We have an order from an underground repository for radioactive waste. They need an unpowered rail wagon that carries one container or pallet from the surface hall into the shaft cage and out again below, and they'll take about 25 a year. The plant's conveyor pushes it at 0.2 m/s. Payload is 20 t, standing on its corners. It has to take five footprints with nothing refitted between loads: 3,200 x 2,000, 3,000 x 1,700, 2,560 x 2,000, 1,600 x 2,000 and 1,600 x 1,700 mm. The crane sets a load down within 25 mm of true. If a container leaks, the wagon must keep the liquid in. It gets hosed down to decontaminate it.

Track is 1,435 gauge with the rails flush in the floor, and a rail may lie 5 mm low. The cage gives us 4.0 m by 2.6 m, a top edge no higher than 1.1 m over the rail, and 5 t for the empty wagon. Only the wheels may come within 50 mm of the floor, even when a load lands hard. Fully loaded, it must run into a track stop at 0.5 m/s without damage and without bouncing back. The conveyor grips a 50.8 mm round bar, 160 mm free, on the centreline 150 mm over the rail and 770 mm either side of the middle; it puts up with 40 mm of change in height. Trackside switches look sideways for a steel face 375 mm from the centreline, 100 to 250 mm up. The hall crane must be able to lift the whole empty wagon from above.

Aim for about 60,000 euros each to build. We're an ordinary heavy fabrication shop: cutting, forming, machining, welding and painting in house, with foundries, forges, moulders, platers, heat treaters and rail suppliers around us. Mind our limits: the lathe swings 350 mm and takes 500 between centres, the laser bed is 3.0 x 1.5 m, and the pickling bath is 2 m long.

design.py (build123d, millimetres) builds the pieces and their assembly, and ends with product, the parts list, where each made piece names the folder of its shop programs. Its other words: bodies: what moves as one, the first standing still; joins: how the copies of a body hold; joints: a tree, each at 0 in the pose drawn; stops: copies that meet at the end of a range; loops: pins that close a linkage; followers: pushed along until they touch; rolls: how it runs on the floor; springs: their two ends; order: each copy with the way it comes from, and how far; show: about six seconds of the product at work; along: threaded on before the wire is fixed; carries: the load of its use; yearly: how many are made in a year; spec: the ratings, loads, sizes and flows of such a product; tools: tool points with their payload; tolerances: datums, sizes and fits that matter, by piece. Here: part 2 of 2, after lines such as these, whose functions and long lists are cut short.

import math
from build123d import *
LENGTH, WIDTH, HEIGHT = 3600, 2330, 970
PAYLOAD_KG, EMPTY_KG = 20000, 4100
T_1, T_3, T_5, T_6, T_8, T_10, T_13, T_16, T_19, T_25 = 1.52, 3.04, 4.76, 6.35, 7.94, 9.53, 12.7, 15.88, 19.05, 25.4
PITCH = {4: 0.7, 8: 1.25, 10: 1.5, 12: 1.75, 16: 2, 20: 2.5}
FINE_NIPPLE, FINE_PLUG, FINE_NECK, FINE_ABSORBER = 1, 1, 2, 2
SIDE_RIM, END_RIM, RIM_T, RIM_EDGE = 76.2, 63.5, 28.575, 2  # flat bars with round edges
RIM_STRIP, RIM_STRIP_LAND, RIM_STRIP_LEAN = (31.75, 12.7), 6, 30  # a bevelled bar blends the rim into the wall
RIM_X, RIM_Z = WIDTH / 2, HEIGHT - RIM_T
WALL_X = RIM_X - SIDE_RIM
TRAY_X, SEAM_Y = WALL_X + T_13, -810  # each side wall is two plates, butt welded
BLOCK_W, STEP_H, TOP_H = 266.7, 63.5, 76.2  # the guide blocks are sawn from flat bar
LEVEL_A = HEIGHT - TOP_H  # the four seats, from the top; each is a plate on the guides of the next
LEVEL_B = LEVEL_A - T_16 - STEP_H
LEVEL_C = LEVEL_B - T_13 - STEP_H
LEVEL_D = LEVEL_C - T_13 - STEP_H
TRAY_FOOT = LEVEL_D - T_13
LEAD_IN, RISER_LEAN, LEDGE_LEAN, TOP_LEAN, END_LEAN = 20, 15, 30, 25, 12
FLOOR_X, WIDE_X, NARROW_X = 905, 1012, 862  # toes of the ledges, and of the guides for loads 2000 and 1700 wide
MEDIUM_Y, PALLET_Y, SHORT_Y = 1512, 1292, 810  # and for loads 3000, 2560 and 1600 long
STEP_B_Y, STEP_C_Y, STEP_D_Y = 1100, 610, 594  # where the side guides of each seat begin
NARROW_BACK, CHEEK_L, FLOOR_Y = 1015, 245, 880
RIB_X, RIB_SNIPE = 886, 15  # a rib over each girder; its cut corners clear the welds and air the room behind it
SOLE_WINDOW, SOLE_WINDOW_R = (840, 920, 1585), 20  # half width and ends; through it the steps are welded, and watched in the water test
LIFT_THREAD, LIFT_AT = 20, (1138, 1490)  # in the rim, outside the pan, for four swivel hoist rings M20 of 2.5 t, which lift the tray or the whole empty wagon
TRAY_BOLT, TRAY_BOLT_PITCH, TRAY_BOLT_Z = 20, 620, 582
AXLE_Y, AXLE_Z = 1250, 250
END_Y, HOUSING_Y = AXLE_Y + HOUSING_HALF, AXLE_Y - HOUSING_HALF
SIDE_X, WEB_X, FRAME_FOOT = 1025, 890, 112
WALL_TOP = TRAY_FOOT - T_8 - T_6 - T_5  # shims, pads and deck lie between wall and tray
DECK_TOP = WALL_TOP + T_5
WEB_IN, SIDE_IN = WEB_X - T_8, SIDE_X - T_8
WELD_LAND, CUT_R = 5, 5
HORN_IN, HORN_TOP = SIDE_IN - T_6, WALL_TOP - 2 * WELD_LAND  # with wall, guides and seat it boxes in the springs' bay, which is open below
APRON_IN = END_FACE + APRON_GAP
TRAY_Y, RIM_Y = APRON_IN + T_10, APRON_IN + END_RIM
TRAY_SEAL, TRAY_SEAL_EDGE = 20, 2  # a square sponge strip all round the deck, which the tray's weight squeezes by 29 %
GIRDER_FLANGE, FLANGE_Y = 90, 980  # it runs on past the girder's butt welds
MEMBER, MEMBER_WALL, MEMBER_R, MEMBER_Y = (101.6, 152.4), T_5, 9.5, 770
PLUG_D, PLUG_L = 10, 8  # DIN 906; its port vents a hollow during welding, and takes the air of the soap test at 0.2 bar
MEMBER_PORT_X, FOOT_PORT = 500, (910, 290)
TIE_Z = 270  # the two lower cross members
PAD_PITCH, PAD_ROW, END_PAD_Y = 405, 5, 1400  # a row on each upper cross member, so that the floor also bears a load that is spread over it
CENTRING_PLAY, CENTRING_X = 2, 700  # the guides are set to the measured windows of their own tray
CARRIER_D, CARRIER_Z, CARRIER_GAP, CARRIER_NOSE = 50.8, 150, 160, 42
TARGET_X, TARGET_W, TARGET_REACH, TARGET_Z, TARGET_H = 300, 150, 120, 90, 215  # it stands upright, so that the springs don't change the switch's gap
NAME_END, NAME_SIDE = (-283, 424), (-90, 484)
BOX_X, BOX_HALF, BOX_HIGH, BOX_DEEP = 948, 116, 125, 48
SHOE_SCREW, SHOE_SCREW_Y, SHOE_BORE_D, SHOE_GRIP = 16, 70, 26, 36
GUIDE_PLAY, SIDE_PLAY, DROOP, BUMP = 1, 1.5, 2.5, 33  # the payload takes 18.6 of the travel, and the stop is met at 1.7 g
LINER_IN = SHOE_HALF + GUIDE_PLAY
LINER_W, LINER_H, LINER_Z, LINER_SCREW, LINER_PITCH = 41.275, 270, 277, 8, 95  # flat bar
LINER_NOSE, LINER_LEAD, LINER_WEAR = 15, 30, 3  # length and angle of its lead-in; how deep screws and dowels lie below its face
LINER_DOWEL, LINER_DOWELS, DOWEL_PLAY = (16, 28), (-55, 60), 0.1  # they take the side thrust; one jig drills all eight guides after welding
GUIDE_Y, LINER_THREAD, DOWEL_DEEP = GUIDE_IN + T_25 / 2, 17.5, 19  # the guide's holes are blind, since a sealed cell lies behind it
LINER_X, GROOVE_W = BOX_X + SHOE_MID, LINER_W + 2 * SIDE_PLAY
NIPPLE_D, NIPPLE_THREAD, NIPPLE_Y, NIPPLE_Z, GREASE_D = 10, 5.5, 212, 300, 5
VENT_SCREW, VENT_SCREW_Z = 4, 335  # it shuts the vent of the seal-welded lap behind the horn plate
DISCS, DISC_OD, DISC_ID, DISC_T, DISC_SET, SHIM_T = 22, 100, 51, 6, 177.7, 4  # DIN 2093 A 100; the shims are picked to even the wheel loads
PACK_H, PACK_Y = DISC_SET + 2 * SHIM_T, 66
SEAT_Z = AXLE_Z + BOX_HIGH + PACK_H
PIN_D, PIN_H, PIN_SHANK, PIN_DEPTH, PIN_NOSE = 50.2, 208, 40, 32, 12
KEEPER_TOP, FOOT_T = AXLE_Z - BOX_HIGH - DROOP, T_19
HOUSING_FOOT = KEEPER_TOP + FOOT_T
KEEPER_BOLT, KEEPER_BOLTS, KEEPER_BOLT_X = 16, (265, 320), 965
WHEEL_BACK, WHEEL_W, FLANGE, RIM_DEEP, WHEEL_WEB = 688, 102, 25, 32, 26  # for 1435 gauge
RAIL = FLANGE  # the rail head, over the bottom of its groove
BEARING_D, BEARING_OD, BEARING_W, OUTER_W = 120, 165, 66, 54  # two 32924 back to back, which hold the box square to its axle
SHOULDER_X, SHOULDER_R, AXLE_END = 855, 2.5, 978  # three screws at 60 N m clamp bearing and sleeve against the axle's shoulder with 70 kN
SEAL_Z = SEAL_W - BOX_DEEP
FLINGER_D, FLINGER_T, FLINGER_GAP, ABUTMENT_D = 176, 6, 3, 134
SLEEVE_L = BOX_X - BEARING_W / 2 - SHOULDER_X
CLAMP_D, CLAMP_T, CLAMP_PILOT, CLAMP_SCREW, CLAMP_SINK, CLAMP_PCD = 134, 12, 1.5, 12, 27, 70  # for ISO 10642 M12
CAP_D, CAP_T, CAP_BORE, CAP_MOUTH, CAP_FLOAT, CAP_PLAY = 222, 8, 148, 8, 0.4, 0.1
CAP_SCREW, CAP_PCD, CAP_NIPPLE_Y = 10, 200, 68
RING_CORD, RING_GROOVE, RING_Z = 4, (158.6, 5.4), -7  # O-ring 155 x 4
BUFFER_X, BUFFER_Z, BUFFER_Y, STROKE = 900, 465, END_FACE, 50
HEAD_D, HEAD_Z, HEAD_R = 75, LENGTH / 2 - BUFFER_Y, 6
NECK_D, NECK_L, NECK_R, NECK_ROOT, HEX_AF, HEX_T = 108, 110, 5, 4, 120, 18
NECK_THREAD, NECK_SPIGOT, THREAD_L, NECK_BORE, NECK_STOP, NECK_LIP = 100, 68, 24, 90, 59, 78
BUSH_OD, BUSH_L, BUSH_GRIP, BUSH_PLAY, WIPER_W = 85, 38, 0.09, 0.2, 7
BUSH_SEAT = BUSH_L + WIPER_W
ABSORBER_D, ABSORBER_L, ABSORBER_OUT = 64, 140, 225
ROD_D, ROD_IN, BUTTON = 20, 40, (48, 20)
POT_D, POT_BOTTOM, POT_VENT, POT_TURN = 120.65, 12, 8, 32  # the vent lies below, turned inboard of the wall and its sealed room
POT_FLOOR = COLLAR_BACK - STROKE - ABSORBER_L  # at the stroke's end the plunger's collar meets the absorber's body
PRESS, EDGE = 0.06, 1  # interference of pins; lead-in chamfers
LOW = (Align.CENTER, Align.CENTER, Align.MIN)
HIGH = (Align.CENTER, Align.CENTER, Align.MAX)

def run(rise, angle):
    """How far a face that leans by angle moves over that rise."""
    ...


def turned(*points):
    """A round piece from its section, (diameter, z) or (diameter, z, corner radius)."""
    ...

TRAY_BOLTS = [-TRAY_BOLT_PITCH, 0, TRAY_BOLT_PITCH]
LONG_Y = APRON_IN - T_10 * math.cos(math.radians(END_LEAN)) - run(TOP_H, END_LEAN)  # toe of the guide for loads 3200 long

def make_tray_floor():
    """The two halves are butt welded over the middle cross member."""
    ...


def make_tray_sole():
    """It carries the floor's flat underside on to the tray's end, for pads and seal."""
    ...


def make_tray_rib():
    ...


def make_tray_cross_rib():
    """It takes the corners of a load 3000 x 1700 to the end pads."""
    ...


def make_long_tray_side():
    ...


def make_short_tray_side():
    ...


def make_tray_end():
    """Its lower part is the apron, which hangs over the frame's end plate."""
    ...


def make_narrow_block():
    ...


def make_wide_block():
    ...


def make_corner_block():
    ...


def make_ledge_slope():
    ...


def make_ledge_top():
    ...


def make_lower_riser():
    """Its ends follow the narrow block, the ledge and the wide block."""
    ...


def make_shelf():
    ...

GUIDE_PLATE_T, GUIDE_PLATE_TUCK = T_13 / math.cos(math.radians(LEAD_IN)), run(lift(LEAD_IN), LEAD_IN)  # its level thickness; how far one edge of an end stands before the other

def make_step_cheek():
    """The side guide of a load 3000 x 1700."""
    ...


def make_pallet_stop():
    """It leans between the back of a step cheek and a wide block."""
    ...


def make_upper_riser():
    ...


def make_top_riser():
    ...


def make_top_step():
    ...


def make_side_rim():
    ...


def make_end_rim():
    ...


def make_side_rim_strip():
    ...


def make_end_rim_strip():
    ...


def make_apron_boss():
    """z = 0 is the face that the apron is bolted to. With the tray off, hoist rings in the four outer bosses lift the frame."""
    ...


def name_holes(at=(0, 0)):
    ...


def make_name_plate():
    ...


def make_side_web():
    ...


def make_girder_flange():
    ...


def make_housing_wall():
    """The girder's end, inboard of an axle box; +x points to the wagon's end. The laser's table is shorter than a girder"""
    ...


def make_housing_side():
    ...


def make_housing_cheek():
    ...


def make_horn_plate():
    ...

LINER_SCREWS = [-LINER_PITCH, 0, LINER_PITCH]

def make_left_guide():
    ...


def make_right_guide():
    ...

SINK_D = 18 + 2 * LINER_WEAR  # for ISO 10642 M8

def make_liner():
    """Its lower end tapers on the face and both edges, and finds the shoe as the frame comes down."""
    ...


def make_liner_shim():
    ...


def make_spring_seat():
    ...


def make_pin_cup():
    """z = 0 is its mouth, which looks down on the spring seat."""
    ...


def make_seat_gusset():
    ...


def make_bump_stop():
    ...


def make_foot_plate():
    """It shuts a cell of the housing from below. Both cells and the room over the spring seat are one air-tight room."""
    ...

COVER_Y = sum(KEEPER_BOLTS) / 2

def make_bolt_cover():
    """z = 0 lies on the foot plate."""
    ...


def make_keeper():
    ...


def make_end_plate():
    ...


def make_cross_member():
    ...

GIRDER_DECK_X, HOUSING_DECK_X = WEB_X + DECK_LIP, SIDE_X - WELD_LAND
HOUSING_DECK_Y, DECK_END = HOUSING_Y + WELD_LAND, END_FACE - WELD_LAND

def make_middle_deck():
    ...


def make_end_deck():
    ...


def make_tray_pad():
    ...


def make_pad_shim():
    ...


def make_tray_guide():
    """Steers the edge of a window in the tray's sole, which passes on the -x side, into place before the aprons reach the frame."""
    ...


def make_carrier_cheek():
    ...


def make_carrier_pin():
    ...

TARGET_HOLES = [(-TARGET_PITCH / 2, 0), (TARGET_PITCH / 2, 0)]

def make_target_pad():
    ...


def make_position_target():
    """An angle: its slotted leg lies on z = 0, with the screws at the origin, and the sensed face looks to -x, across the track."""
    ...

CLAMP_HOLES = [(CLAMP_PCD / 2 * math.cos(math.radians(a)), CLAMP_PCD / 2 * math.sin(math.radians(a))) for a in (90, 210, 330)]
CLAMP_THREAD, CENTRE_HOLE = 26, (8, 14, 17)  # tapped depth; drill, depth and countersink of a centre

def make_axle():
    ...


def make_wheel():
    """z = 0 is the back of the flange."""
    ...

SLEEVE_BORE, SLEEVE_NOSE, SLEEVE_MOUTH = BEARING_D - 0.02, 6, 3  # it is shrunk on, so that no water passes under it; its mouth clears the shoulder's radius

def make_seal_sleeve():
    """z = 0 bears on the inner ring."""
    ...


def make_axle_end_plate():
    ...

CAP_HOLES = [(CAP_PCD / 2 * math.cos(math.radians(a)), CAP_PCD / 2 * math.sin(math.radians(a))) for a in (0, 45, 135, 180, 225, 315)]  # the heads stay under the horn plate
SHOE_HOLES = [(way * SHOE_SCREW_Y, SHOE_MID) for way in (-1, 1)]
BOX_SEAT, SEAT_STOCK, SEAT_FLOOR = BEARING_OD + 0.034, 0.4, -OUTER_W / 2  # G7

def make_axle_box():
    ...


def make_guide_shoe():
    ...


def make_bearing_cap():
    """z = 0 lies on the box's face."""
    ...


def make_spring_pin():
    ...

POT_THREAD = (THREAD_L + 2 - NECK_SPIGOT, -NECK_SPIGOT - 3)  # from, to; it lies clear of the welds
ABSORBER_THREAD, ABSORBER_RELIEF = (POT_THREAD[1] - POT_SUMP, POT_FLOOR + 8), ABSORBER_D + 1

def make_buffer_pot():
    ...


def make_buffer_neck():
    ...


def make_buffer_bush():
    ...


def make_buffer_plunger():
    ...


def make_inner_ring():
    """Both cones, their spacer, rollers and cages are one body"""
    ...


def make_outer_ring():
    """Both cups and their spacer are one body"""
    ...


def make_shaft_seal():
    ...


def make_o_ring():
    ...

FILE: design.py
def make_spring_pack():
    """Discs stacked in turn between two hardened shims, as they stand under the empty wagon."""
    pitch, land = DISC_SET / DISCS, 3
    outside, inside = [], []
    for k in range(0, DISCS, 2):
        z = SHIM_T + k * pitch
        outside += [(DISC_OD, z + DISC_T), (DISC_ID + 2 * land, z + pitch), (DISC_OD, z + 2 * pitch - DISC_T)]
        inside += [(DISC_OD - 2 * land, z), (DISC_ID, z + pitch - DISC_T), (DISC_ID, z + pitch + DISC_T)]
    top = PACK_H - SHIM_T
    with BuildPart() as pack:
        add(turned((DISC_ID, 0), (DISC_OD, 0), *outside, (DISC_OD, PACK_H), (DISC_ID, PACK_H), (DISC_ID, top), (DISC_OD - 2 * land, top), *inside[::-1], (DISC_ID, SHIM_T)))
    return pack.part


def make_absorber_body():
    """z = 0 is its rear end. Oil, piston and return spring lie inside."""
    bore, floor = ROD_D + 0.1, ABSORBER_L - ROD_IN - STROKE - 5
    with BuildPart() as body:
        add(turned((0, 0), (ABSORBER_D - 3, 0), (ABSORBER_D, 1.5), (ABSORBER_D, ABSORBER_L - EDGE), (ABSORBER_D - 2 * EDGE, ABSORBER_L), (bore, ABSORBER_L), (bore, floor), (0, floor)))
    return body.part


def make_absorber_rod():
    (button, thick), tail = BUTTON, ABSORBER_L - ROD_IN
    with BuildPart() as rod:
        add(turned((0, tail), (ROD_D, tail), (ROD_D, ABSORBER_OUT - thick), (button, ABSORBER_OUT - thick), (button, ABSORBER_OUT, 2), (0, ABSORBER_OUT)))
    return rod.part


def make_wiper():
    lip = HEAD_D - BUSH_PLAY
    with BuildPart() as wiper:
        add(turned((BUSH_OD, 0), (BUSH_OD, -WIPER_W), (lip + 4, -WIPER_W), (lip + 4, -3), (lip, -1), (lip, 0)))
    return wiper.part


def make_dowel(d, length):
    with BuildPart() as dowel:
        Cylinder(d / 2, length, align=LOW)
        chamfer(dowel.edges().filter_by(GeomType.CIRCLE), d / 10)
    return dowel.part


def make_grease_nipple():
    with BuildPart() as nipple:
        with BuildSketch():
            RegularPolygon(11 / 2, 6, major_radius=False, rotation=30)
        extrude(amount=3)
        add(turned(*shank(NIPPLE_D, NIPPLE_THREAD), (NIPPLE_D, 0), (6, 0), (6, 3), (4.9, 4.4), (4.9, 5.8), (6.5, 6.8), (6.5, 7.9), (3.2, 10.5), (2, 10.5), (2, 10), (0, 10)))
        with Locations((0, 0, 3)):
            Cylinder(1.25, NIPPLE_THREAD + 3, align=HIGH, mode=Mode.SUBTRACT)
    return nipple.part


def make_nipple_cap():
    with BuildPart() as cap:
        add(turned((6, 3), (15, 3), (15, 5), (11, 6), (11, 13, 2), (0, 13), (0, 10.5), (3.2, 10.5), (6.5, 7.9), (6.5, 6.8), (4.9, 5.8), (4.9, 4.4)))
    return cap.part


def make_tray_seal():
    """Lengths of strip, butt-glued at the corners, as high as they are before the tray comes down."""
    with BuildPart() as seal:
        with BuildSketch():
            for inset, mode in ((TRAY_SEAL_EDGE, Mode.ADD), (TRAY_SEAL_EDGE + TRAY_SEAL, Mode.SUBTRACT)):
                Rectangle(2 * (GIRDER_DECK_X - inset), 2 * (DECK_END - inset), mode=mode)
                with GridLocations(0, HOUSING_DECK_Y + DECK_END, 1, 2):
                    Rectangle(2 * (HOUSING_DECK_X - inset), DECK_END - HOUSING_DECK_Y - 2 * inset, mode=mode)
        extrude(amount=TRAY_SEAL)
    return seal.part


def make_test_plug():
    with BuildPart() as plug:
        Cylinder(PLUG_D / 2, PLUG_L, align=HIGH)  # its thread tapers 1:16, and is drawn plain
        chamfer(plug.edges().filter_by(GeomType.CIRCLE), 0.6 * FINE_PLUG)
        with BuildSketch():
            RegularPolygon(5 / 2, 6, major_radius=False)
        extrude(amount=-4, mode=Mode.SUBTRACT)
    return plug.part


def shank(size, length):
    return [(0, -length), (size - 1.2, -length), (size, 0.6 - length)]


def make_hexagon_bolt(size, length):
    across, high = {10: (16, 6.4), 16: (24, 10), 20: (30, 12.5)}[size]
    with BuildPart() as bolt:
        with BuildSketch():
            RegularPolygon(across / 2, 6, major_radius=False)
        extrude(amount=high)
        add(turned((0, 0), (1.2 * across, 0), (1.2 * across, high - run(0.1 * across, 30)), (across - 0.1, high), (0, high)), mode=Mode.INTERSECT)
        add(turned(*shank(size, length), (size, 0), (0, 0)))
    return bolt.part


def make_socket_screw(size, length, head, key, depth):
    with BuildPart() as screw:
        add(turned(*shank(size, length), *head))
        with BuildSketch(Plane.XY.offset(head[-1][1])):
            RegularPolygon(key / 2, 6, major_radius=False)
        extrude(amount=-depth, mode=Mode.SUBTRACT)
    return screw.part


def make_washer(bore, outside, thick):
    with BuildPart() as washer:
        Cylinder(outside / 2, thick, align=LOW)
        Hole(bore / 2)
    return washer.part


# Places

ENDS = (-1, 1)
CORNERS = [(sx, sy) for sy in ENDS for sx in ENDS]
CORNER_NAMES = ["front left", "front right", "rear left", "rear right"]


def facing_x(way, x, y, z=0):
    """The piece's z points across the track, its y up."""
    return Plane((x, y, z), x_dir=(0, way, 0), z_dir=(way, 0, 0)).location


def facing_y(way, x, y, z=0):
    """The piece's z points along the track, its y up."""
    return Plane((x, y, z), x_dir=(-way, 0, 0), z_dir=(0, way, 0)).location


def lying(sx, sy, x, y, z):
    """The piece lies flat, its x and y toward sx and sy."""
    return Plane((x, y, z), x_dir=(sx, 0, 0), z_dir=(0, 0, sx * sy)).location


def standing(sx, x, y, z):
    """The piece stands upright, its x toward sx."""
    return Location((x, y, z), (0, 0, 90 - 90 * sx))


def leaning(toe, lean, thickness=T_13):
    """The plate leans back from an upright place at its toe."""
    return toe * Rot(-lean, 0, 0) * Pos(0, 0, -thickness / 2)


SIDES = [facing_x(sx, sx * (WEB_X - T_8 / 2), 0) for sx in ENDS]
FRONTS = [facing_y(sy, 0, sy * (END_Y + T_10 / 2)) for sy in ENDS]
HORNS = [facing_x(sx, sx * (HORN_IN + T_6 / 2), sy * AXLE_Y) for sx, sy in CORNERS]
BOXES = [facing_x(sx, sx * BOX_X, sy * AXLE_Y, AXLE_Z) for sx, sy in CORNERS]
SHOES = [box * Rot(0, 0, a) for box in BOXES for a in (0, 180)]
PINS = [box * Location((way * PACK_Y, BOX_HIGH, 0), (-90, 0, 0)) for box in BOXES for way in ENDS]
CLAMPS = [box * Pos(0, 0, BEARING_W / 2) for box in BOXES]
CAPS = [box * Pos(0, 0, BOX_DEEP) for box in BOXES]
LINERS = [facing_y(-way, sx * LINER_X, sy * AXLE_Y + way * (LINER_IN + T_13 / 2), LINER_Z) for sx, sy in CORNERS for way in ENDS]
LEGS = [(sx, sy, way) for sx, sy in CORNERS for way in ENDS]
BUFFERS = [facing_y(sy, sx * BUFFER_X, sy * BUFFER_Y, BUFFER_Z) for sx, sy in CORNERS]
NAMES = [side * Pos(*NAME_SIDE, (T_8 + T_1) / 2) for side in SIDES] + [end * Pos(*NAME_END, (T_10 + T_1) / 2) for end in FRONTS]
NIPPLES = [horn * Pos(way * NIPPLE_Y, NIPPLE_Z, T_6 / 2) for horn in HORNS for way in ENDS] + [cap * Pos(0, CAP_NIPPLE_Y, CAP_T) for cap in CAPS]
MEMBERS = [Pos(0, y, WALL_TOP - MEMBER[1] / 2) for y in (-MEMBER_Y, 0, MEMBER_Y)] + [Pos(0, sy * MEMBER_Y, TIE_Z) for sy in ENDS]
PORTS = [Pos(sx * FOOT_PORT[0], sy * AXLE_Y + way * FOOT_PORT[1], KEEPER_TOP) for sx, sy, way in LEGS] + [member * Pos(MEMBER_PORT_X, 0, -MEMBER[1] / 2) for member in MEMBERS]
PADS = [((n - PAD_ROW // 2) * PAD_PITCH, y) for y in (-MEMBER_Y, 0, MEMBER_Y) for n in range(PAD_ROW)] + [(sx * RIB_X, sy * END_PAD_Y) for sx, sy in CORNERS]
TRAY_GUIDES = [facing_y(sx, sx * (SOLE_WINDOW[0] - CENTRING_PLAY), sy * AXLE_Y, DECK_TOP) for sx, sy in CORNERS]
TRAY_GUIDES += [facing_x(-sy, sx * CENTRING_X, sy * (SOLE_WINDOW[2] - CENTRING_PLAY), DECK_TOP) for sx, sy in CORNERS]
TRAY_SIDES = [facing_x(1, sx * (WALL_X + T_13 / 2), 0) for sx in ENDS]
HALF_LEAN = run(STEP_H / 2, LEAD_IN)
guide_plate_at = lambda sx, sy, x, y: lying(sy, sx, sx * (x + HALF_LEAN), sy * (y + HALF_LEAN), LEVEL_B + STEP_H / 2)
CHEEKS = [guide_plate_at(sx, sy, NARROW_X + GUIDE_PLATE_T / 2, PALLET_Y + (CHEEK_L - GUIDE_PLATE_TUCK) / 2) * facing_x(-1, 0, 0) * Rot(-LEAD_IN, 0, 0) for sx, sy in CORNERS]
PALLET_STOPS = [guide_plate_at(sx, sy, (NARROW_X + GUIDE_PLATE_T + WIDE_X) / 2, PALLET_Y + GUIDE_PLATE_T / 2) * facing_y(-1, 0, 0) * Rot(180 - LEAD_IN, 0, 0) for sx, sy in CORNERS]
TARGET = facing_y(1, TARGET_X, MEMBER[0] / 2 + T_19 - MEMBER_Y, TIE_Z)

if __name__ == "__main__":
    side_web, girder_flange, cross_member = make_side_web(), make_girder_flange(), make_cross_member()
    housing_wall, housing_side, housing_cheek, horn_plate = make_housing_wall(), make_housing_side(), make_housing_cheek(), make_horn_plate()
    left_guide, right_guide, liner, liner_shim, liner_dowel = make_left_guide(), make_right_guide(), make_liner(), make_liner_shim(), make_dowel(*LINER_DOWEL)
    spring_seat, seat_gusset, bump_stop, foot_plate, keeper = make_spring_seat(), make_seat_gusset(), make_bump_stop(), make_foot_plate(), make_keeper()
    pin_cup, bolt_cover, test_plug = make_pin_cup(), make_bolt_cover(), make_test_plug()
    end_plate, apron_boss, middle_deck, end_deck = make_end_plate(), make_apron_boss(), make_middle_deck(), make_end_deck()
    pad_shim, tray_plug = make_pad_shim(), make_socket_screw(20, 20, [(20, 0), (0, 0)], 10, 7.8)
    tray_pad, tray_guide, name_plate, carrier_cheek, carrier_pin = make_tray_pad(), make_tray_guide(), make_name_plate(), make_carrier_cheek(), make_carrier_pin()
    tray_floor, tray_sole, tray_rib, tray_cross_rib = make_tray_floor(), make_tray_sole(), make_tray_rib(), make_tray_cross_rib()
    long_tray_side, short_tray_side, tray_end = make_long_tray_side(), make_short_tray_side(), make_tray_end()
    narrow_block, wide_block, corner_block, ledge_slope, ledge_top = make_narrow_block(), make_wide_block(), make_corner_block(), make_ledge_slope(), make_ledge_top()
    lower_riser, shelf, step_cheek, pallet_stop = make_lower_riser(), make_shelf(), make_step_cheek(), make_pallet_stop()
    upper_riser, top_step, top_riser = make_upper_riser(), make_top_step(), make_top_riser()
    side_rim, end_rim, side_rim_strip, end_rim_strip = make_side_rim(), make_end_rim(), make_side_rim_strip(), make_end_rim_strip()
    axle, wheel, seal_sleeve, axle_end_plate = make_axle(), make_wheel(), make_seal_sleeve(), make_axle_end_plate()
    axle_box, guide_shoe, bearing_cap, spring_pin, spring_pack = make_axle_box(), make_guide_shoe(), make_bearing_cap(), make_spring_pin(), make_spring_pack()
    inner_ring, outer_ring, shaft_seal, o_ring = make_inner_ring(), make_outer_ring(), make_shaft_seal(), make_o_ring()
    grease_nipple, nipple_cap = make_grease_nipple(), make_nipple_cap()
    buffer_pot, buffer_neck, buffer_bush = make_buffer_pot(), make_buffer_neck(), make_buffer_bush()
    buffer_plunger, wiper, absorber_body, absorber_rod = make_buffer_plunger(), make_wiper(), make_absorber_body(), make_absorber_rod()
    tray_bolt, keeper_bolt, small_bolt = make_hexagon_bolt(20, 35), make_hexagon_bolt(16, 30), make_hexagon_bolt(10, 20)
    axle_screw = make_socket_screw(12, 35, [(12, -7.44), (26.88, 0), (0, 0)], 8, 4.6)
    shoe_screw = make_socket_screw(16, 60, [(16, 0), (24, 0), (24, 14.4), (21, 16), (0, 16)], 14, 8)
    liner_screw = make_socket_screw(8, 25, [(8, -4.96), (17.92, 0), (0, 0)], 5, 3.5)
    name_screw = make_socket_screw(4, 8, [(4, 0), (7.6, 0), (7.6, 0.4), (6, 1.5), (3.2, 2.2), (0, 2.2)], 2.5, 1.4)
    target_washer = make_washer(10.5, 20, 2)

    assembly = Compound(children=[
        *[place * cross_member for place in MEMBERS],  # Cross member
        *[place * side_web for place in SIDES],  # Side web
        *[Location((sx * (WEB_IN - GIRDER_FLANGE / 2), 0, HOUSING_FOOT + WELD_LAND + T_8 / 2), (0, 0, 90)) * girder_flange for sx in ENDS],  # Girder flange
        *[facing_x(sy, sx * (WEB_X - T_8 / 2), sy * AXLE_Y) * housing_wall for sx, sy in CORNERS],  # Housing wall
        *[facing_y(-sx, 0, sy * AXLE_Y + sx * GUIDE_Y) * left_guide for sx, sy in CORNERS],  # Left guide
        *[facing_y(-sx, 0, sy * AXLE_Y - sx * GUIDE_Y) * right_guide for sx, sy in CORNERS],  # Right guide
        *[lying(sx, sx, sx * BOX_X, sy * AXLE_Y, SEAT_Z + T_19 / 2) * spring_seat for sx, sy in CORNERS],  # Spring seat
        *[Pos(sx * BOX_X, sy * AXLE_Y + way * PACK_Y, SEAT_Z + T_19) * pin_cup for sx, sy, way in LEGS],  # Pin cup
        *[facing_y(1, sx * (WEB_X + HORN_IN) / 2, sy * AXLE_Y) * seat_gusset for sx, sy in CORNERS],  # Seat gusset
        *[facing_y(1, sx * BOX_X, sy * AXLE_Y) * bump_stop for sx, sy in CORNERS],  # Bump stop
        *[place * horn_plate for place in HORNS],  # Horn plate
        *[facing_y(1, sx * (WEB_X + SIDE_IN) / 2, sy * (HOUSING_Y + T_8 / 2)) * housing_cheek for sx, sy in CORNERS],  # Housing cheek
        *[facing_x(sy, sx * (SIDE_X - T_8 / 2), sy * AXLE_Y) * housing_side for sx, sy in CORNERS],  # Housing side
        *[lying(sx, way, sx * BOX_X, sy * AXLE_Y, HOUSING_FOOT - FOOT_T / 2) * foot_plate for sx, sy, way in LEGS],  # Foot plate
        *[Location((sx * KEEPER_BOLT_X, sy * AXLE_Y + way * COVER_Y, HOUSING_FOOT), (180, 0, 0)) * bolt_cover for sx, sy, way in LEGS],  # Bolt cover
        *[place * Rot(0, 0, sx * sy * POT_TURN) * buffer_pot for place, (sx, sy) in zip(BUFFERS, CORNERS)],  # Buffer pot
        *[place * end_plate for place in FRONTS],  # End plate
        *[facing_y(sy, x, sy * APRON_IN, TRAY_BOLT_Z) * apron_boss for sy in ENDS for x in TRAY_BOLTS],  # Apron boss
        *[lying(sy, sy, 0, 0, WALL_TOP + T_5 / 2) * middle_deck for sy in ENDS],  # Middle deck
        *[lying(sy, sy, 0, 0, WALL_TOP + T_5 / 2) * end_deck for sy in ENDS],  # End deck
        *[Pos(x, y, DECK_TOP + T_6 / 2) * tray_pad for x, y in PADS],  # Tray pad
        *[Pos(x, y, TRAY_FOOT - T_8 / 2) * pad_shim for x, y in PADS],  # Pad shim
        *[place * tray_guide for place in TRAY_GUIDES],  # Tray guide
        *[place * Rot(180, 0, 0) * test_plug for place in PORTS],  # Test plug, thread lock
        *[facing_x(sx, sx * (CARRIER_GAP + T_13) / 2, sy * MEMBER_Y) * carrier_cheek for sx, sy in CORNERS],  # Carrier cheek
        *[facing_x(1, 0, sy * MEMBER_Y, CARRIER_Z) * carrier_pin for sy in ENDS],  # Carrier pin
        TARGET * Pos(0, 0, -T_19 / 2) * make_target_pad(),  # Target pad-1
        TARGET * make_position_target(),  # Position target-1
        *[TARGET * Pos(x, y, T_5) * target_washer for x, y in TARGET_HOLES],  # Target washer
        *[TARGET * Pos(x, y, T_5 + 2) * small_bolt for x, y in TARGET_HOLES],  # Target bolt, thread lock
        *[place * Pos(0, y, T_13 / 2 - LINER_WEAR - LINER_DOWEL[1]) * liner_dowel for place in LINERS for y in LINER_DOWELS],  # Liner dowel
        *[place * Pos(0, 0, -(T_13 + T_3) / 2) * liner_shim for place in LINERS],  # Liner shim
        *[place * liner for place in LINERS],  # Liner
        *[place * Pos(0, y, (T_13 - SINK_D + 17.92) / 2) * liner_screw for place in LINERS for y in LINER_SCREWS],  # Liner screw, thread lock
        *[place * Pos(way * NIPPLE_Y, VENT_SCREW_Z, T_6 / 2) * name_screw for place in HORNS for way in ENDS],  # Vent screw, thread lock
        *[place * grease_nipple for place in NIPPLES],  # Grease nipple
        *[place * nipple_cap for place in NIPPLES],  # Nipple cap
        *[lying(sx, way, sx * BOX_X, sy * AXLE_Y, KEEPER_TOP - T_13 / 2) * keeper for sx, sy, way in LEGS],  # Keeper
        *[Location((sx * KEEPER_BOLT_X, sy * AXLE_Y + way * y, KEEPER_TOP - T_13), (180, 0, 0)) * keeper_bolt for sx, sy, way in LEGS for y in KEEPER_BOLTS],  # Keeper bolt, thread lock
        *[place * name_plate for place in NAMES],  # Name plate
        *[place * Pos(x, y, T_1 / 2) * name_screw for place in NAMES for x, y in name_holes()],  # Name plate screw, thread lock
        *[facing_x(1, 0, sy * AXLE_Y, AXLE_Z) * axle for sy in ENDS],  # Axle
        *[facing_x(sx, sx * WHEEL_BACK, sy * AXLE_Y, AXLE_Z) * wheel for sx, sy in CORNERS],  # Wheel
        *[place * Pos(0, 0, -BEARING_W / 2) * seal_sleeve for place in BOXES],  # Seal sleeve
        *[place * axle_box for place in BOXES],  # Axle box
        *[place * guide_shoe for place in SHOES],  # Guide shoe

        *[place * Location((BOX_HALF + SHOE_GRIP, y, z), (0, 90, 0)) * shoe_screw for place in SHOES for y, z in SHOE_HOLES],  # Shoe screw, thread lock
        *[place * Location((0, 0, SEAL_Z), (180, 0, 0)) * shaft_seal for place in BOXES],  # Shaft seal
        *[place * inner_ring for place in BOXES],  # Bearing inner ring
        *[place * outer_ring for place in BOXES],  # Bearing outer ring
        *[place * axle_end_plate for place in CLAMPS],  # Axle end plate
        *[place * Pos(x, y, CLAMP_T - (CLAMP_SINK - 26.88) / 2) * axle_screw for place in CLAMPS for x, y in CLAMP_HOLES],  # Axle screw, thread lock
        *[place * bearing_cap for place in CAPS],  # Bearing cap
        *[place * Pos(0, 0, RING_Z) * o_ring for place in CAPS],  # Cap O-ring
        *[place * Pos(x, y, CAP_T) * small_bolt for place in CAPS for x, y in CAP_HOLES],  # Cap screw, thread lock
        *[place * spring_pin for place in PINS],  # Spring pin
        *[place * spring_pack for place in PINS],  # Disc spring pack
        *[place * buffer_neck for place in BUFFERS],  # Buffer neck
        *[place * Pos(0, 0, NECK_L - WIPER_W) * buffer_bush for place in BUFFERS],  # Buffer bush
        *[place * Pos(0, 0, NECK_L) * wiper for place in BUFFERS],  # Buffer wiper
        *[place * buffer_plunger for place in BUFFERS],  # Buffer plunger
        *[place * Pos(0, 0, POT_FLOOR) * absorber_body for place in BUFFERS],  # Shock absorber body
        *[place * Pos(0, 0, POT_FLOOR) * absorber_rod for place in BUFFERS],  # Shock absorber rod
        Pos(0, 0, DECK_TOP) * make_tray_seal(),  # Tray seal-1
        *[standing(sy, 0, 0, LEVEL_D - T_13 / 2) * tray_floor for sy in ENDS],  # Tray floor
        *[standing(sy, 0, 0, LEVEL_D - T_13 / 2) * tray_sole for sy in ENDS],  # Tray sole
        *[facing_x(sy, sx * RIB_X, 0) * tray_rib for sx, sy in CORNERS],  # Tray rib
        *[facing_y(sy, 0, sy * END_PAD_Y) * tray_cross_rib for sy in ENDS],  # Tray cross rib
        *[place * long_tray_side for place in TRAY_SIDES],  # Long tray side
        *[place * short_tray_side for place in TRAY_SIDES],  # Short tray side
        *[facing_y(sy, 0, sy * (APRON_IN + T_10 / 2)) * tray_end for sy in ENDS],  # Tray end
        *[standing(sx, sx * NARROW_X, sy * (STEP_D_Y + BLOCK_W / 2), LEVEL_D) * narrow_block for sx, sy in CORNERS],  # Narrow block
        *[leaning(facing_x(-sx, sx * FLOOR_X, 0, LEVEL_D), LEDGE_LEAN) * ledge_slope for sx in ENDS],  # Ledge slope
        *[standing(sx, 0, 0, LEVEL_C - T_13 / 2) * ledge_top for sx in ENDS],  # Ledge top
        *[standing(sx, sx * WIDE_X, sy * (y + BLOCK_W / 2), z) * wide_block for y, z in ((STEP_C_Y, LEVEL_C), (STEP_B_Y, LEVEL_B)) for sx, sy in CORNERS],  # Wide block
        *[leaning(facing_y(-sy, 0, sy * SHORT_Y, LEVEL_D), RISER_LEAN) * lower_riser for sy in ENDS],  # Lower riser
        *[standing(sy, 0, 0, LEVEL_B - T_13 / 2) * shelf for sy in ENDS],  # Shelf
        *[place * step_cheek for place in CHEEKS],  # Step cheek
        *[place * pallet_stop for place in PALLET_STOPS],  # Pallet stop
        *[leaning(facing_y(-sy, 0, sy * MEDIUM_Y, LEVEL_B), LEAD_IN) * upper_riser for sy in ENDS],  # Upper riser
        *[standing(sy, 0, 0, LEVEL_A - T_16 / 2) * top_step for sy in ENDS],  # Top step
        *[standing(sx, sx * WIDE_X, sy * (APRON_IN - BLOCK_W / 2), LEVEL_A) * corner_block for sx, sy in CORNERS],  # Corner block
        *[leaning(facing_y(-sy, 0, sy * LONG_Y, LEVEL_A), END_LEAN, T_10) * top_riser for sy in ENDS],  # Top riser
        *[Location((sx * WALL_X, 0, HEIGHT - RIM_T / 2), (0, 0, -90 * sx)) * side_rim for sx in ENDS],  # Side rim
        *[standing(sy, 0, sy * APRON_IN, HEIGHT - RIM_T / 2) * end_rim for sy in ENDS],  # End rim
        *[facing_x(sx, sx * TRAY_X, 0, RIM_Z - RIM_STRIP[0]) * side_rim_strip for sx in ENDS],  # Side rim strip
        *[facing_y(sy, 0, sy * TRAY_Y, RIM_Z - RIM_STRIP[0]) * end_rim_strip for sy in ENDS],  # End rim strip
        *[facing_y(sy, x, sy * TRAY_Y, TRAY_BOLT_Z) * tray_bolt for sy in ENDS for x in TRAY_BOLTS],  # Tray bolt, thread lock
        *[Pos(sx * LIFT_AT[0], sy * LIFT_AT[1], HEIGHT) * tray_plug for sx, sy in CORNERS],  # Tray plug, thread lock
    ])
    assembly.location = Pos(0, 0, RAIL)


def copies(piece, *numbers):
    return [f"{piece}-{n}" for n in numbers]


def share(piece, k, each):
    """The copies of a piece that belong to the k-th corner, end or parent."""
    return copies(piece, *range((k - 1) * each + 1, k * each + 1))


def made(name, material, finish, **more):
    return {name: {"folder": name.lower().replace(" ", "_"), "material": material, "finish": finish, **more}}


def thread(male, d, pitch, z0, z1):
    return [{"male": male, "d": d, "pitch": pitch, "from": [0, 0, z0], "to": [0, 0, z1]}]


def fits(face, seats, *more):
    """Bands of a piece's round seats, (diameter, z, band), from a point on the face that locates it."""
    features = [{"at": [0, -d / 2, z], "size": band} for d, z, band in seats]
    return {"datums": [list(face), features[0]["at"]], "features": [*features, *more]}


S355, STAINLESS = "structural steel S355", "stainless steel 304"
YELLOW, BLACK = "#e6be1e paint", "black paint"
BEARING = {"bought": "matched pair of taper roller bearings 32924, back to back with spacers, 120 x 165 x 66, end play 0.05 as mounted, static 610 kN", "material": "bearing steel 100Cr6", "finish": "steel"}
WHEELSET = {"bought": "rail wheelset, 1435 gauge, axle load 240 kN: two forged wheels 500 x 102, rims 34 to 40 HRC, pressed on a stepped axle with journals 120 n6",
            "material": "alloy steel 42CrMo4", "finish": "dark grey paint"}
ABSORBER = {"bought": "hydraulic shock absorber M64x2, stroke 50.8, 2200 J a stroke, adjustable for 0.05 to 0.6 m/s, with end stop and return spring of 90 to 155 N",
            "material": "steel", "finish": "nickel"}
AXLE_THREADS = [{"male": False, "d": CLAMP_SCREW, "pitch": PITCH[CLAMP_SCREW], "from": [x, y, way * AXLE_END], "to": [x, y, way * (AXLE_END - CLAMP_THREAD)]} for way in ENDS for x, y in CLAMP_HOLES]

pieces = {}
for name in ("Cross member", "Side web", "Girder flange", "Housing wall", "Left guide", "Right guide", "Spring seat", "Seat gusset", "Bump stop", "Horn plate", "Housing cheek",
             "Housing side", "Foot plate", "Pin cup", "Bolt cover", "End plate", "Middle deck", "End deck", "Carrier cheek", "Carrier pin", "Target pad", "Keeper"):
    pieces |= made(name, S355, YELLOW)
for name in ("Tray floor", "Tray sole", "Tray rib", "Tray cross rib", "Long tray side", "Short tray side", "Tray end", "Narrow block", "Wide block", "Corner block", "Ledge slope", "Ledge top",
             "Lower riser", "Shelf", "Step cheek", "Pallet stop", "Upper riser", "Top step", "Top riser", "Side rim", "End rim", "Side rim strip", "End rim strip"):
    pieces |= made(name, STAINLESS, "#86857c stainless steel")  # the low-carbon grade 304L
pieces |= {
    **made("Apron boss", STAINLESS, "stainless steel"),
    **made("Tray pad", STAINLESS, "stainless steel"),
    **made("Pad shim", STAINLESS, "stainless steel"),
    **made("Liner shim", STAINLESS, "stainless steel"),
    **made("Tray guide", STAINLESS, "stainless steel"),
    **made("Position target", "mild steel S235", "zinc steel"),
    **made("Name plate", "aluminium 5052-H32", "#1d4a80 paint"),
    **made("Liner", "phosphor bronze", "bronze"),
    **made("Seal sleeve", "stainless steel 420", "stainless steel"),
    **made("Axle end plate", "steel C45", "blackened steel"),
    **made("Axle box", "cast steel", BLACK),
    **made("Guide shoe", "steel C45", BLACK),
    **made("Bearing cap", S355, BLACK),
    **made("Spring pin", "case-hardening steel 16MnCr5", "chrome"),
    **made("Buffer pot", S355, YELLOW, threads=thread(False, NECK_THREAD, FINE_NECK, *POT_THREAD) + thread(False, ABSORBER_D, FINE_ABSORBER, *ABSORBER_THREAD)),
    **made("Buffer neck", S355, YELLOW, threads=thread(True, NECK_THREAD, FINE_NECK, -NECK_SPIGOT, THREAD_L - NECK_SPIGOT)),
    **made("Buffer bush", "phosphor bronze", "bronze"),
    **made("Buffer plunger", STAINLESS, "blackened steel"),
    "Shock absorber body": {**ABSORBER, "grams": 2300, "threads": thread(True, ABSORBER_D, FINE_ABSORBER, 0, ABSORBER_L)},
    "Shock absorber rod": {**ABSORBER, "grams": 550},
    "Buffer wiper": {"bought": "rod wiper 75 x 85 x 7, metal-cased, nbr", "material": "rubber NBR", "finish": "black rubber", "grams": 35},
    "Axle": {**WHEELSET, "grams": 183000, "threads": AXLE_THREADS},
    "Wheel": {**WHEELSET, "grams": 89000},
    "Bearing inner ring": {**BEARING, "grams": 2800},
    "Bearing outer ring": {**BEARING, "grams": 1200},
    "Shaft seal": {"bought": "rotary shaft seal 140 x 170 x 12, type A, nbr", "material": "rubber NBR", "finish": "black rubber", "grams": 190},
    "Cap O-ring": {"bought": "ORING 155x4", "material": "rubber NBR"},
    "Disc spring pack": {"bought": "disc spring stack, 22 x DIN 2093 A 100 x 51 x 6 in series with two hardened shims, zinc flake coated and greased, free length 188.4, 1320 N/mm, 48000 N",
                         "material": "spring steel 51CrV4", "finish": "zinc flake", "grams": 6390},
    "Grease nipple": {"bought": "grease nipple M10x1, DIN 71412 A, straight", "material": "zinc steel", "finish": "zinc steel", "grams": 6.1, "threads": thread(True, NIPPLE_D, FINE_NIPPLE, -NIPPLE_THREAD, 0)},
    "Nipple cap": {"bought": "grease nipple dust cap", "material": "TPE", "finish": "#8c1c12 plastic", "grams": 1},
    "Tray seal": {"bought": "closed-cell EPDM sponge strip 20 x 20, self-adhesive, 10.7 m from the roll", "material": "foam", "finish": "black rubber", "grams": 640},
    "Test plug, thread lock": {"bought": "taper screw plug DIN906 M10x1, steel, hexagon socket 5", "material": "zinc steel", "finish": "zinc steel", "grams": 3.9,
                               "threads": [{**thread(True, PLUG_D, FINE_PLUG, 0, -PLUG_L)[0], "taper": "1:16"}]},
    "Tray bolt, thread lock": {"bought": "ISO4017 M20x35", "material": STAINLESS, "finish": "stainless steel"},
    "Tray plug, thread lock": {"bought": "ISO4026 M20x20", "material": STAINLESS, "finish": "stainless steel"},
    "Axle screw, thread lock": {"bought": "ISO10642 M12x35"},
    "Keeper bolt, thread lock": {"bought": "ISO4017 M16x30"},
    "Shoe screw, thread lock": {"bought": "ISO4762 M16x60"},
    "Cap screw, thread lock": {"bought": "ISO4017 M10x20", "finish": "blackened steel"},
    "Target bolt, thread lock": {"bought": "ISO4017 M10x20"},
    "Target washer": {"bought": "ISO7089 M10"},
    "Liner screw, thread lock": {"bought": "ISO10642 M8x25"},
    "Liner dowel": {"bought": "ISO2338 16x28"},
    "Vent screw, thread lock": {"bought": "ISO7380 M4x8", "material": STAINLESS, "finish": "stainless steel"},
    "Name plate screw, thread lock": {"bought": "ISO7380 M4x8", "material": STAINLESS, "finish": "stainless steel"},
}

UP, DOWN = [0, 0, 1], [0, 0, -1]
bodies, joins, joints, stops, loops, followers, springs = {"frame": ["Cross member-1"]}, [], [], [], [], [], []


def weld(first, *others):
    """Continuous MAG fillet and butt welds, each laid while its plate is the last one on: 308L wire in the tray, 309L where stainless meets the frame. Beads and ground grooves are not drawn"""
    joins.extend([first, other, "weld"] for other in others)


def put(names, way=None, travel=0):
    names = [names] if isinstance(names, str) else names
    return {"put": names, "from": way, "travel": travel} if way else {"put": names}


# The frame's middle: cross members between the webs, with the conveyor's carriers and the target's pad
frame = [put("Side web-1"), put(copies("Cross member", 1, 2, 3, 4, 5), [1, 0, 0], 50), put("Side web-2", [1, 0, 0], 50), put(copies("Girder flange", 1, 2), DOWN, 50),
         put(copies("Carrier cheek", 1, 2, 3, 4), DOWN, 100), put(copies("Carrier pin", 1, 2), DOWN, 80), put("Target pad-1", [0, 1, 0], 50)]
weld("Target pad-1", "Cross member-4")
for e in (1, 2):
    weld(f"Side web-{e}", *copies("Cross member", 1, 2, 3, 4, 5), f"Girder flange-{e}")
    weld(f"Cross member-{e + 3}", *share("Carrier cheek", e, 2))
    weld(f"Carrier pin-{e}", *share("Carrier cheek", e, 2))

wheelsets, closing, fittings = {1: [], 2: []}, {1: [], 2: []}, []
for k, ((sx, sy), corner) in enumerate(zip(CORNERS, CORNER_NAMES), 1):
    e, out, ahead = (k + 1) // 2, [sx, 0, 0], [0, sy, 0]
    one = lambda piece: f"{piece}-{k}"
    guides, cups, feet = [one("Left guide"), one("Right guide")], share("Pin cup", k, 2), share("Foot plate", k, 2)

    # A wheel housing, built outward from its wall. Bay and pot are welded all round while its side is still off; side, feet and deck then shut it air-tight
    frame += [
        {"group": f"{corner} seat", "steps": [put(one("Spring seat")), put(cups, UP, 20)]},
        {"group": f"{corner} housing", "steps": [
            put(one("Housing wall")), put(f"@{corner} seat", out, 50), put([one("Bump stop"), *guides], out, 150), put(one("Seat gusset"), out, 150),
            put([one("Housing cheek"), one("Buffer pot")], out, 150), put(one("Horn plate"), out, 50)]},
        put(f"@{corner} housing", ahead, 50),
    ]
    closing[e] += [put(one("Housing side"), out, 50)]
    for foot, cover in zip(feet, share("Bolt cover", k, 2)):
        closing[e] += [{"group": f"covered {foot}", "steps": [put(foot), put(cover, UP, 20)]}, put(f"@covered {foot}", DOWN, 60)]
        weld(foot, cover, one("Horn plate"))
    weld(one("Housing wall"), f"Side web-{(sx + 3) // 2}", f"Girder flange-{(sx + 3) // 2}", one("Spring seat"), *guides, one("Seat gusset"), one("Housing cheek"), one("Buffer pot"), *feet)
    weld(one("Spring seat"), *guides, *cups, one("Bump stop"), one("Seat gusset"))
    weld(one("Horn plate"), *guides, one("Spring seat"), one("Seat gusset"))
    weld(one("Housing side"), one("Horn plate"), one("Housing cheek"), *feet)
    for foot, way in zip(feet, ENDS):
        weld(foot, guides[way != sx], f"End plate-{e}" if way == sy else one("Housing cheek"))
    weld(f"End plate-{e}", one("Housing wall"), one("Housing side"), one("Buffer pot"))
    weld(f"End deck-{e}", one("Housing wall"), one("Housing side"), one("Housing cheek"), *copies("Tray guide", k, k + 4), f"Tray pad-{k + 3 * PAD_ROW}")

    # An axle box on its journal
    pins, packs, shoes = share("Spring pin", k, 2), share("Disc spring pack", k, 2), share("Guide shoe", k, 2)
    rings, nipple, dust_cap = [one("Bearing inner ring"), one("Bearing outer ring")], f"Grease nipple-{k + 8}", f"Nipple cap-{k + 8}"
    box = [put(one("Axle box")), put(one("Shaft seal"), [-sx, 0, 0], 30), put(pins, UP, 50)]
    for n, way in zip((2 * k - 1, 2 * k), (sx, -sx)):
        box += [put(f"Guide shoe-{n}", [0, way, 0], 30), put(share("Shoe screw, thread lock", n, 2), [0, way, 0], 110)]
    wheelsets[e] += [
        put(one("Seal sleeve"), out, 130), {"group": f"{corner} box", "steps": box}, put(f"@{corner} box", out, 90), put(rings, out, 90),
        put(one("Axle end plate"), out, 50), put(share("Axle screw, thread lock", k, 3), out, 70),
        {"group": f"{corner} cap", "steps": [put(one("Bearing cap")), put(one("Cap O-ring"), [-sx, 0, 0], 30), put(nipple, out, 20), put(dust_cap, out, 20)]},
        put(f"@{corner} cap", out, 40), put(share("Cap screw, thread lock", k, 6), out, 40), put(packs, UP, 230),
    ]
    joins += [[one("Wheel"), f"Axle-{e}", "press"], [one("Seal sleeve"), f"Axle-{e}", "press"], [rings[0], f"Axle-{e}", "press"], [one("Shaft seal"), one("Axle box"), "press"], *([pin, one("Axle box"), "press"] for pin in pins)]
    bodies[f"{corner} box"] = [one("Axle box"), one("Shaft seal"), rings[1], one("Bearing cap"), one("Cap O-ring"), nipple, dust_cap, *pins, *shoes, *packs,
                               *share("Shoe screw, thread lock", k, 4), *share("Cap screw, thread lock", k, 6)]
    wheelset = f"{corner.split()[0]} wheelset"
    bodies.setdefault(wheelset, [f"Axle-{e}"]).extend([one("Wheel"), one("Seal sleeve"), rings[0], one("Axle end plate"), *share("Axle screw, thread lock", k, 3)])
    centre = [sx * BOX_X, sy * AXLE_Y, RAIL + AXLE_Z]
    joints += [{"name": f"{corner} spring", "type": "slide", "on": "frame", "moves": f"{corner} box", "at": centre, "axis": UP, "range": [-DROOP, BUMP], "holds_by": "load"}]
    stops += [{"joint": f"{corner} spring", "at": BUMP, "between": [one("Axle box"), one("Bump stop")]},
              {"joint": f"{corner} spring", "at": -DROOP, "between": [shoes[0], f"Keeper-{2 * k - (sx < 0)}"]}]
    if sx < 0:  # an axle also rocks with both its boxes between the relieved lugs, so that each end springs by itself
        joints += [{"name": f"{corner.split()[0]} axle", "type": "hinge", "on": f"{corner} box", "moves": wheelset, "at": centre, "axis": [1, 0, 0]}]
    else:
        loops += [{"between": [wheelset, f"{corner} box"], "at": centre, "axis": [1, 0, 0]}]
    for pack, way in zip(packs, ENDS):
        x, y = sx * BOX_X, sy * AXLE_Y + sx * way * PACK_Y
        springs += [{"copy": pack, "from": [f"{corner} box", [x, y, RAIL + AXLE_Z + BOX_HIGH]], "to": ["frame", [x, y, RAIL + SEAT_Z]]}]

    # A buffer
    at = lambda z: [sx * BUFFER_X, sy * (BUFFER_Y + z), RAIL + BUFFER_Z]
    neck = [put(one("Buffer neck")), put(one("Buffer bush"), ahead, 60), put(one("Buffer wiper"), ahead, 20), put(one("Buffer plunger"), [0, -sy, 0], 250)]
    fittings += [put([one("Shock absorber body"), one("Shock absorber rod")], ahead, 150), {"group": f"{corner} neck", "steps": neck}, put(f"@{corner} neck", ahead, 170)]
    joins += [[one("Buffer bush"), one("Buffer neck"), "press"], [one("Buffer wiper"), one("Buffer neck"), "press"]]
    joins += [[one("Buffer neck"), one("Buffer pot"), "glue"]]  # the neck is screwed in, and the glue is its thread lock
    bodies[f"{corner} plunger"], bodies[f"{corner} rod"] = [one("Buffer plunger")], [one("Shock absorber rod")]
    slide = {"type": "slide", "on": "frame", "axis": [0, -sy, 0], "range": [0, STROKE]}
    joints += [{"name": f"{corner} buffer", **slide, "moves": f"{corner} plunger", "at": at(NECK_L), "holds_by": "load"},
               {"name": f"{corner} absorber", **slide, "moves": f"{corner} rod", "at": at(POT_FLOOR + ABSORBER_L)}]
    followers += [{"joint": f"{corner} absorber", "between": [one("Shock absorber rod"), one("Buffer plunger")], "toward": -1}]  # its return spring keeps the button in the plunger
    stops += [{"joint": f"{corner} buffer", "at": 0, "between": [one("Buffer plunger"), one("Buffer neck")]},
              {"joint": f"{corner} buffer", "at": STROKE, "between": [one("Buffer plunger"), one("Shock absorber body")]}]

# The frame's ends and its deck
for e, sy in enumerate(ENDS, 1):
    frame += [put(f"End plate-{e}", [0, sy, 0], 50), *closing[e], put(f"Middle deck-{e}", UP, 50), put(f"End deck-{e}", UP, 50)]
    weld(f"End plate-{e}", *share("Apron boss", e, 3))
    weld(f"Middle deck-{e}", "Side web-1", "Side web-2", "Cross member-2", f"Cross member-{2 * e - 1}", f"End deck-{e}", *share("Tray pad", 2 * e - 1, PAD_ROW), *share("Tray pad", 2, PAD_ROW))
    weld(f"End deck-{e}", f"End plate-{e}", "Side web-1", "Side web-2", f"Cross member-{2 * e - 1}", *share("Tray pad", 2 * e - 1, PAD_ROW))
    joins += [["Tray seal-1", deck, "glue"] for deck in (f"Middle deck-{e}", f"End deck-{e}")]
weld("Middle deck-1", "Middle deck-2")
frame += [put(share("Tray pad", 1, len(PADS)) + share("Tray guide", 1, len(TRAY_GUIDES)), UP, 80), put(share("Pad shim", 1, len(PADS)), UP, 20)]
frame += [put(share("Apron boss", e, 3), [0, -sy, 0], 30) for e, sy in enumerate(ENDS, 1)]
for n in range(1, len(PADS) + 1):
    weld(f"Pad shim-{n}", f"Tray pad-{n}")  # after the tray's trial fit, and before the frame is painted
joins += [[f"Nipple cap-{n}", f"Grease nipple-{n}", "snap"] for n in range(1, len(NIPPLES) + 1)]

# The tray: a shell of floor and walls, into which the steps are lowered and welded level by level
pair = lambda piece: copies(piece, 1, 2)
tray = [put("Tray floor-1"), put("Tray floor-2", [0, 1, 0], 30), *(put(f"Tray sole-{e}", [0, sy, 0], 30) for e, sy in enumerate(ENDS, 1)),
        put(share("Narrow block", 1, 4), UP, 30), put(pair("Ledge slope"), UP, 80), put(share("Tray rib", 1, 4), UP, 80), put(pair("Tray cross rib"), UP, 160),
        *(put(f"{part} tray side-{s}", [sx, 0, 0], 30) for s, sx in enumerate(ENDS, 1) for part in ("Long", "Short")),
        *(put(f"Tray end-{e}", [0, sy, 0], 30) for e, sy in enumerate(ENDS, 1)),
        *(put(level, UP, 300) for level in (pair("Ledge top"), share("Wide block", 1, 4), pair("Lower riser"), pair("Shelf"), share("Wide block", 2, 4), share("Pallet stop", 1, 4),
                                            share("Step cheek", 1, 4), pair("Upper riser"), pair("Top step"))),
        put(pair("Side rim"), UP, 50), put(pair("End rim"), UP, 50), put(share("Corner block", 1, 4), UP, 100), put(pair("Top riser"), UP, 100),
        *(put(f"Side rim strip-{s}", [sx, 0, 0], 80) for s, sx in enumerate(ENDS, 1)), *(put(f"End rim strip-{e}", [0, sy, 0], 80) for e, sy in enumerate(ENDS, 1))]
weld(*pair("Tray floor"))
for e in (1, 2):
    weld(f"Tray sole-{e}", f"Tray floor-{e}", f"Tray end-{e}", f"Tray cross rib-{e}")
    weld(f"Lower riser-{e}", f"Tray floor-{e}", f"Shelf-{e}")
    weld(f"Shelf-{e}", f"Tray end-{e}", f"Tray cross rib-{e}", f"Upper riser-{e}")
    weld(f"Top step-{e}", f"Tray end-{e}", f"Upper riser-{e}", f"Top riser-{e}")
    weld(f"End rim-{e}", f"Tray end-{e}", f"Top riser-{e}", f"End rim strip-{e}")
    weld(f"End rim strip-{e}", f"Tray end-{e}")
    joins += [[f"Tray floor-{e}", shim, "rests"] for shim in share("Pad shim", 2 * e - 1, PAD_ROW) + share("Pad shim", 2, PAD_ROW)]  # the pads carry the load, the bolts only hold the tray on
for s in (1, 2):
    walls = [f"Short tray side-{s}", f"Long tray side-{s}"]
    weld(*walls)
    weld(f"Ledge slope-{s}", *pair("Tray floor"), f"Ledge top-{s}")
    weld(f"Ledge top-{s}", *walls)
    weld(f"Side rim-{s}", *walls, *pair("End rim"), f"Side rim strip-{s}")
    weld(f"Side rim strip-{s}", *walls, *pair("End rim strip"))
    weld(walls[1], "Tray floor-1", "Shelf-1", f"Wide block-{s}")  # the long plate runs on past the middle, to the seam
    for e, wall in enumerate(walls, 1):
        k = 2 * (e - 1) + s
        lower, upper, cheek, stop, rib = f"Wide block-{k}", f"Wide block-{k + 4}", f"Step cheek-{k}", f"Pallet stop-{k}", f"Tray rib-{k}"
        weld(wall, f"Tray floor-{e}", f"Tray sole-{e}", f"Tray end-{e}", lower, f"Shelf-{e}", upper, f"Top step-{e}")
        weld(f"Narrow block-{k}", f"Tray floor-{e}", f"Ledge slope-{s}", f"Ledge top-{s}", f"Lower riser-{e}", rib)
        weld(rib, f"Tray sole-{e}", f"Tray cross rib-{e}", f"Tray end-{e}")
        weld(f"Ledge top-{s}", lower, f"Lower riser-{e}")
        weld(lower, f"Lower riser-{e}")
        weld(f"Shelf-{e}", rib, lower, upper, cheek, stop)
        weld(stop, upper, cheek)
        weld(cheek, f"Upper riser-{e}")
        weld(f"Top step-{e}", upper, cheek, stop)
        weld(f"Corner block-{k}", f"Top step-{e}", wall, f"Side rim-{s}", f"End rim-{e}", f"Top riser-{e}")

order = [{"group": "weldment", "steps": frame}, put("@weldment"), put(share("Test plug, thread lock", 1, len(LEGS)), DOWN, 40)]
order += [put(f"Test plug, thread lock-{n}", DOWN, 40) for n in range(len(LEGS) + 1, len(PORTS) + 1)]
for n, (sx, sy, way) in enumerate(LEGS, 1):
    inward, dowels = [0, -way, 0], share("Liner dowel", n, 2)
    order += [put(dowels, inward, 30), put(f"Liner shim-{n}", inward, 30), put(f"Liner-{n}", inward, 30), put(share("Liner screw, thread lock", n, 3), inward, 40),
              put(f"Grease nipple-{n}", [sx, 0, 0], 30), put(f"Nipple cap-{n}", [sx, 0, 0], 30), put(f"Vent screw, thread lock-{n}", [sx, 0, 0], 20)]
    joins += [[dowel, f"{'Left' if way == sx else 'Right'} guide-{(n + 1) // 2}", "press"] for dowel in dowels]
for e in (1, 2):  # stands hold the boxes upright by their jack lugs, and a crane lowers the frame on to them
    order += [{"group": f"wheelset {e}", "steps": [put([f"Axle-{e}", *share("Wheel", e, 2)]), *wheelsets[e]]}, put(f"@wheelset {e}", DOWN, 520)]
order += [put(share("Keeper", 1, 8), DOWN, 30), put(share("Keeper bolt, thread lock", 1, 16), DOWN, 50), *fittings,
          put("Position target-1", [0, 1, 0], 30), put(share("Target washer", 1, 2), [0, 1, 0], 130), put(share("Target bolt, thread lock", 1, 2), [0, 1, 0], 130)]
for n, way in enumerate(([-1, 0, 0], [1, 0, 0], [0, -1, 0], [0, 1, 0]), 1):
    order += [put(f"Name plate-{n}", way, 20), put(share("Name plate screw, thread lock", n, 4), way, 20)]
order += [put("Tray seal-1", UP, 180), {"group": "tray", "steps": tray}, put("@tray", UP, 260), put(share("Tray plug, thread lock", 1, 4), UP, 30),
          *(put(share("Tray bolt, thread lock", e, 3), [0, sy, 0], 60) for e, sy in enumerate(ENDS, 1))]

LOADED, BUMPED, RUN = 18.6, 45, 400
buffers = lambda end, stroke: {f"{end} {side} buffer": stroke for side in ("left", "right")}
sink = lambda travel: {f"{corner} spring": travel for corner in CORNER_NAMES}

product = {
    "name": "Rail-guided 20 t platform wagon",
    "yearly": 25,
    "pieces": pieces,
    "bodies": bodies,
    "joins": joins,
    "joints": joints,
    "stops": stops,
    "loops": loops,
    "followers": followers,
    "springs": springs,
    "rolls": {"along": [0, 1, 0], "wheels": [["front axle", "Wheel-1", "Wheel-2"], ["rear axle", "Wheel-3", "Wheel-4"]]},
    "order": order,
    "tools": [{"on": "Tray floor-1", "at": [0, 0, RAIL + LEVEL_D], "payload_kg": PAYLOAD_KG}],
    "carries": [{"on": pair("Tray floor"), "newtons": PAYLOAD_KG * 9.81}],
    "show": [
        {"move": {"roll": -RUN}, "seconds": 2, "steady": True},
        {"move": buffers("front", BUMPED), "seconds": 0.4},
        {"move": buffers("front", 0), "seconds": 0.4},
        {"move": sink(LOADED), "seconds": 0.7},
        {"move": sink(0), "seconds": 0.7},
        {"move": {"roll": 0}, "seconds": 2, "steady": True},
        {"move": buffers("rear", BUMPED), "seconds": 0.4},
        {"move": buffers("rear", 0), "seconds": 0.4},
    ],
    "spec": {
        "size": [LENGTH, WIDTH, HEIGHT + FLANGE],  # the flanges hang below the rail head
        "grams": EMPTY_KG * 1000,
        "use": "rail vehicle, wet, washdown",  # it is washed with water, to decontaminate it
    },
    "tolerances": {  # the drawn size of each of these fits is the middle of its band
        "Seal sleeve": fits((0, (SLEEVE_BORE + ABUTMENT_D) / 4, 0), [(SLEEVE_BORE, -SLEEVE_L / 2, "JS6")]),
        "Axle box": fits((CAP_PCD / 2, CAP_PCD / 2, BOX_DEEP), [(BOX_SEAT, 0, "JS7")], *({"at": [way * PACK_Y, BOX_HIGH - PIN_DEPTH / 2, PIN_SHANK / 2], "size": "JS7"} for way in ENDS)),
        "Spring pin": fits((0, PIN_D / 2 - EDGE, 0), [(PIN_SHANK + PRESS, -PIN_DEPTH / 2, "js6")]),
        "Buffer neck": fits((0, NECK_D / 2, 0), [(BUSH_OD, NECK_L - BUSH_SEAT / 2, "JS7")]),
        "Buffer bush": fits((0, (BUSH_OD + HEAD_D) / 4, -BUSH_L), [(BUSH_OD + BUSH_GRIP, -BUSH_L / 2, "js7")]),
    },
}
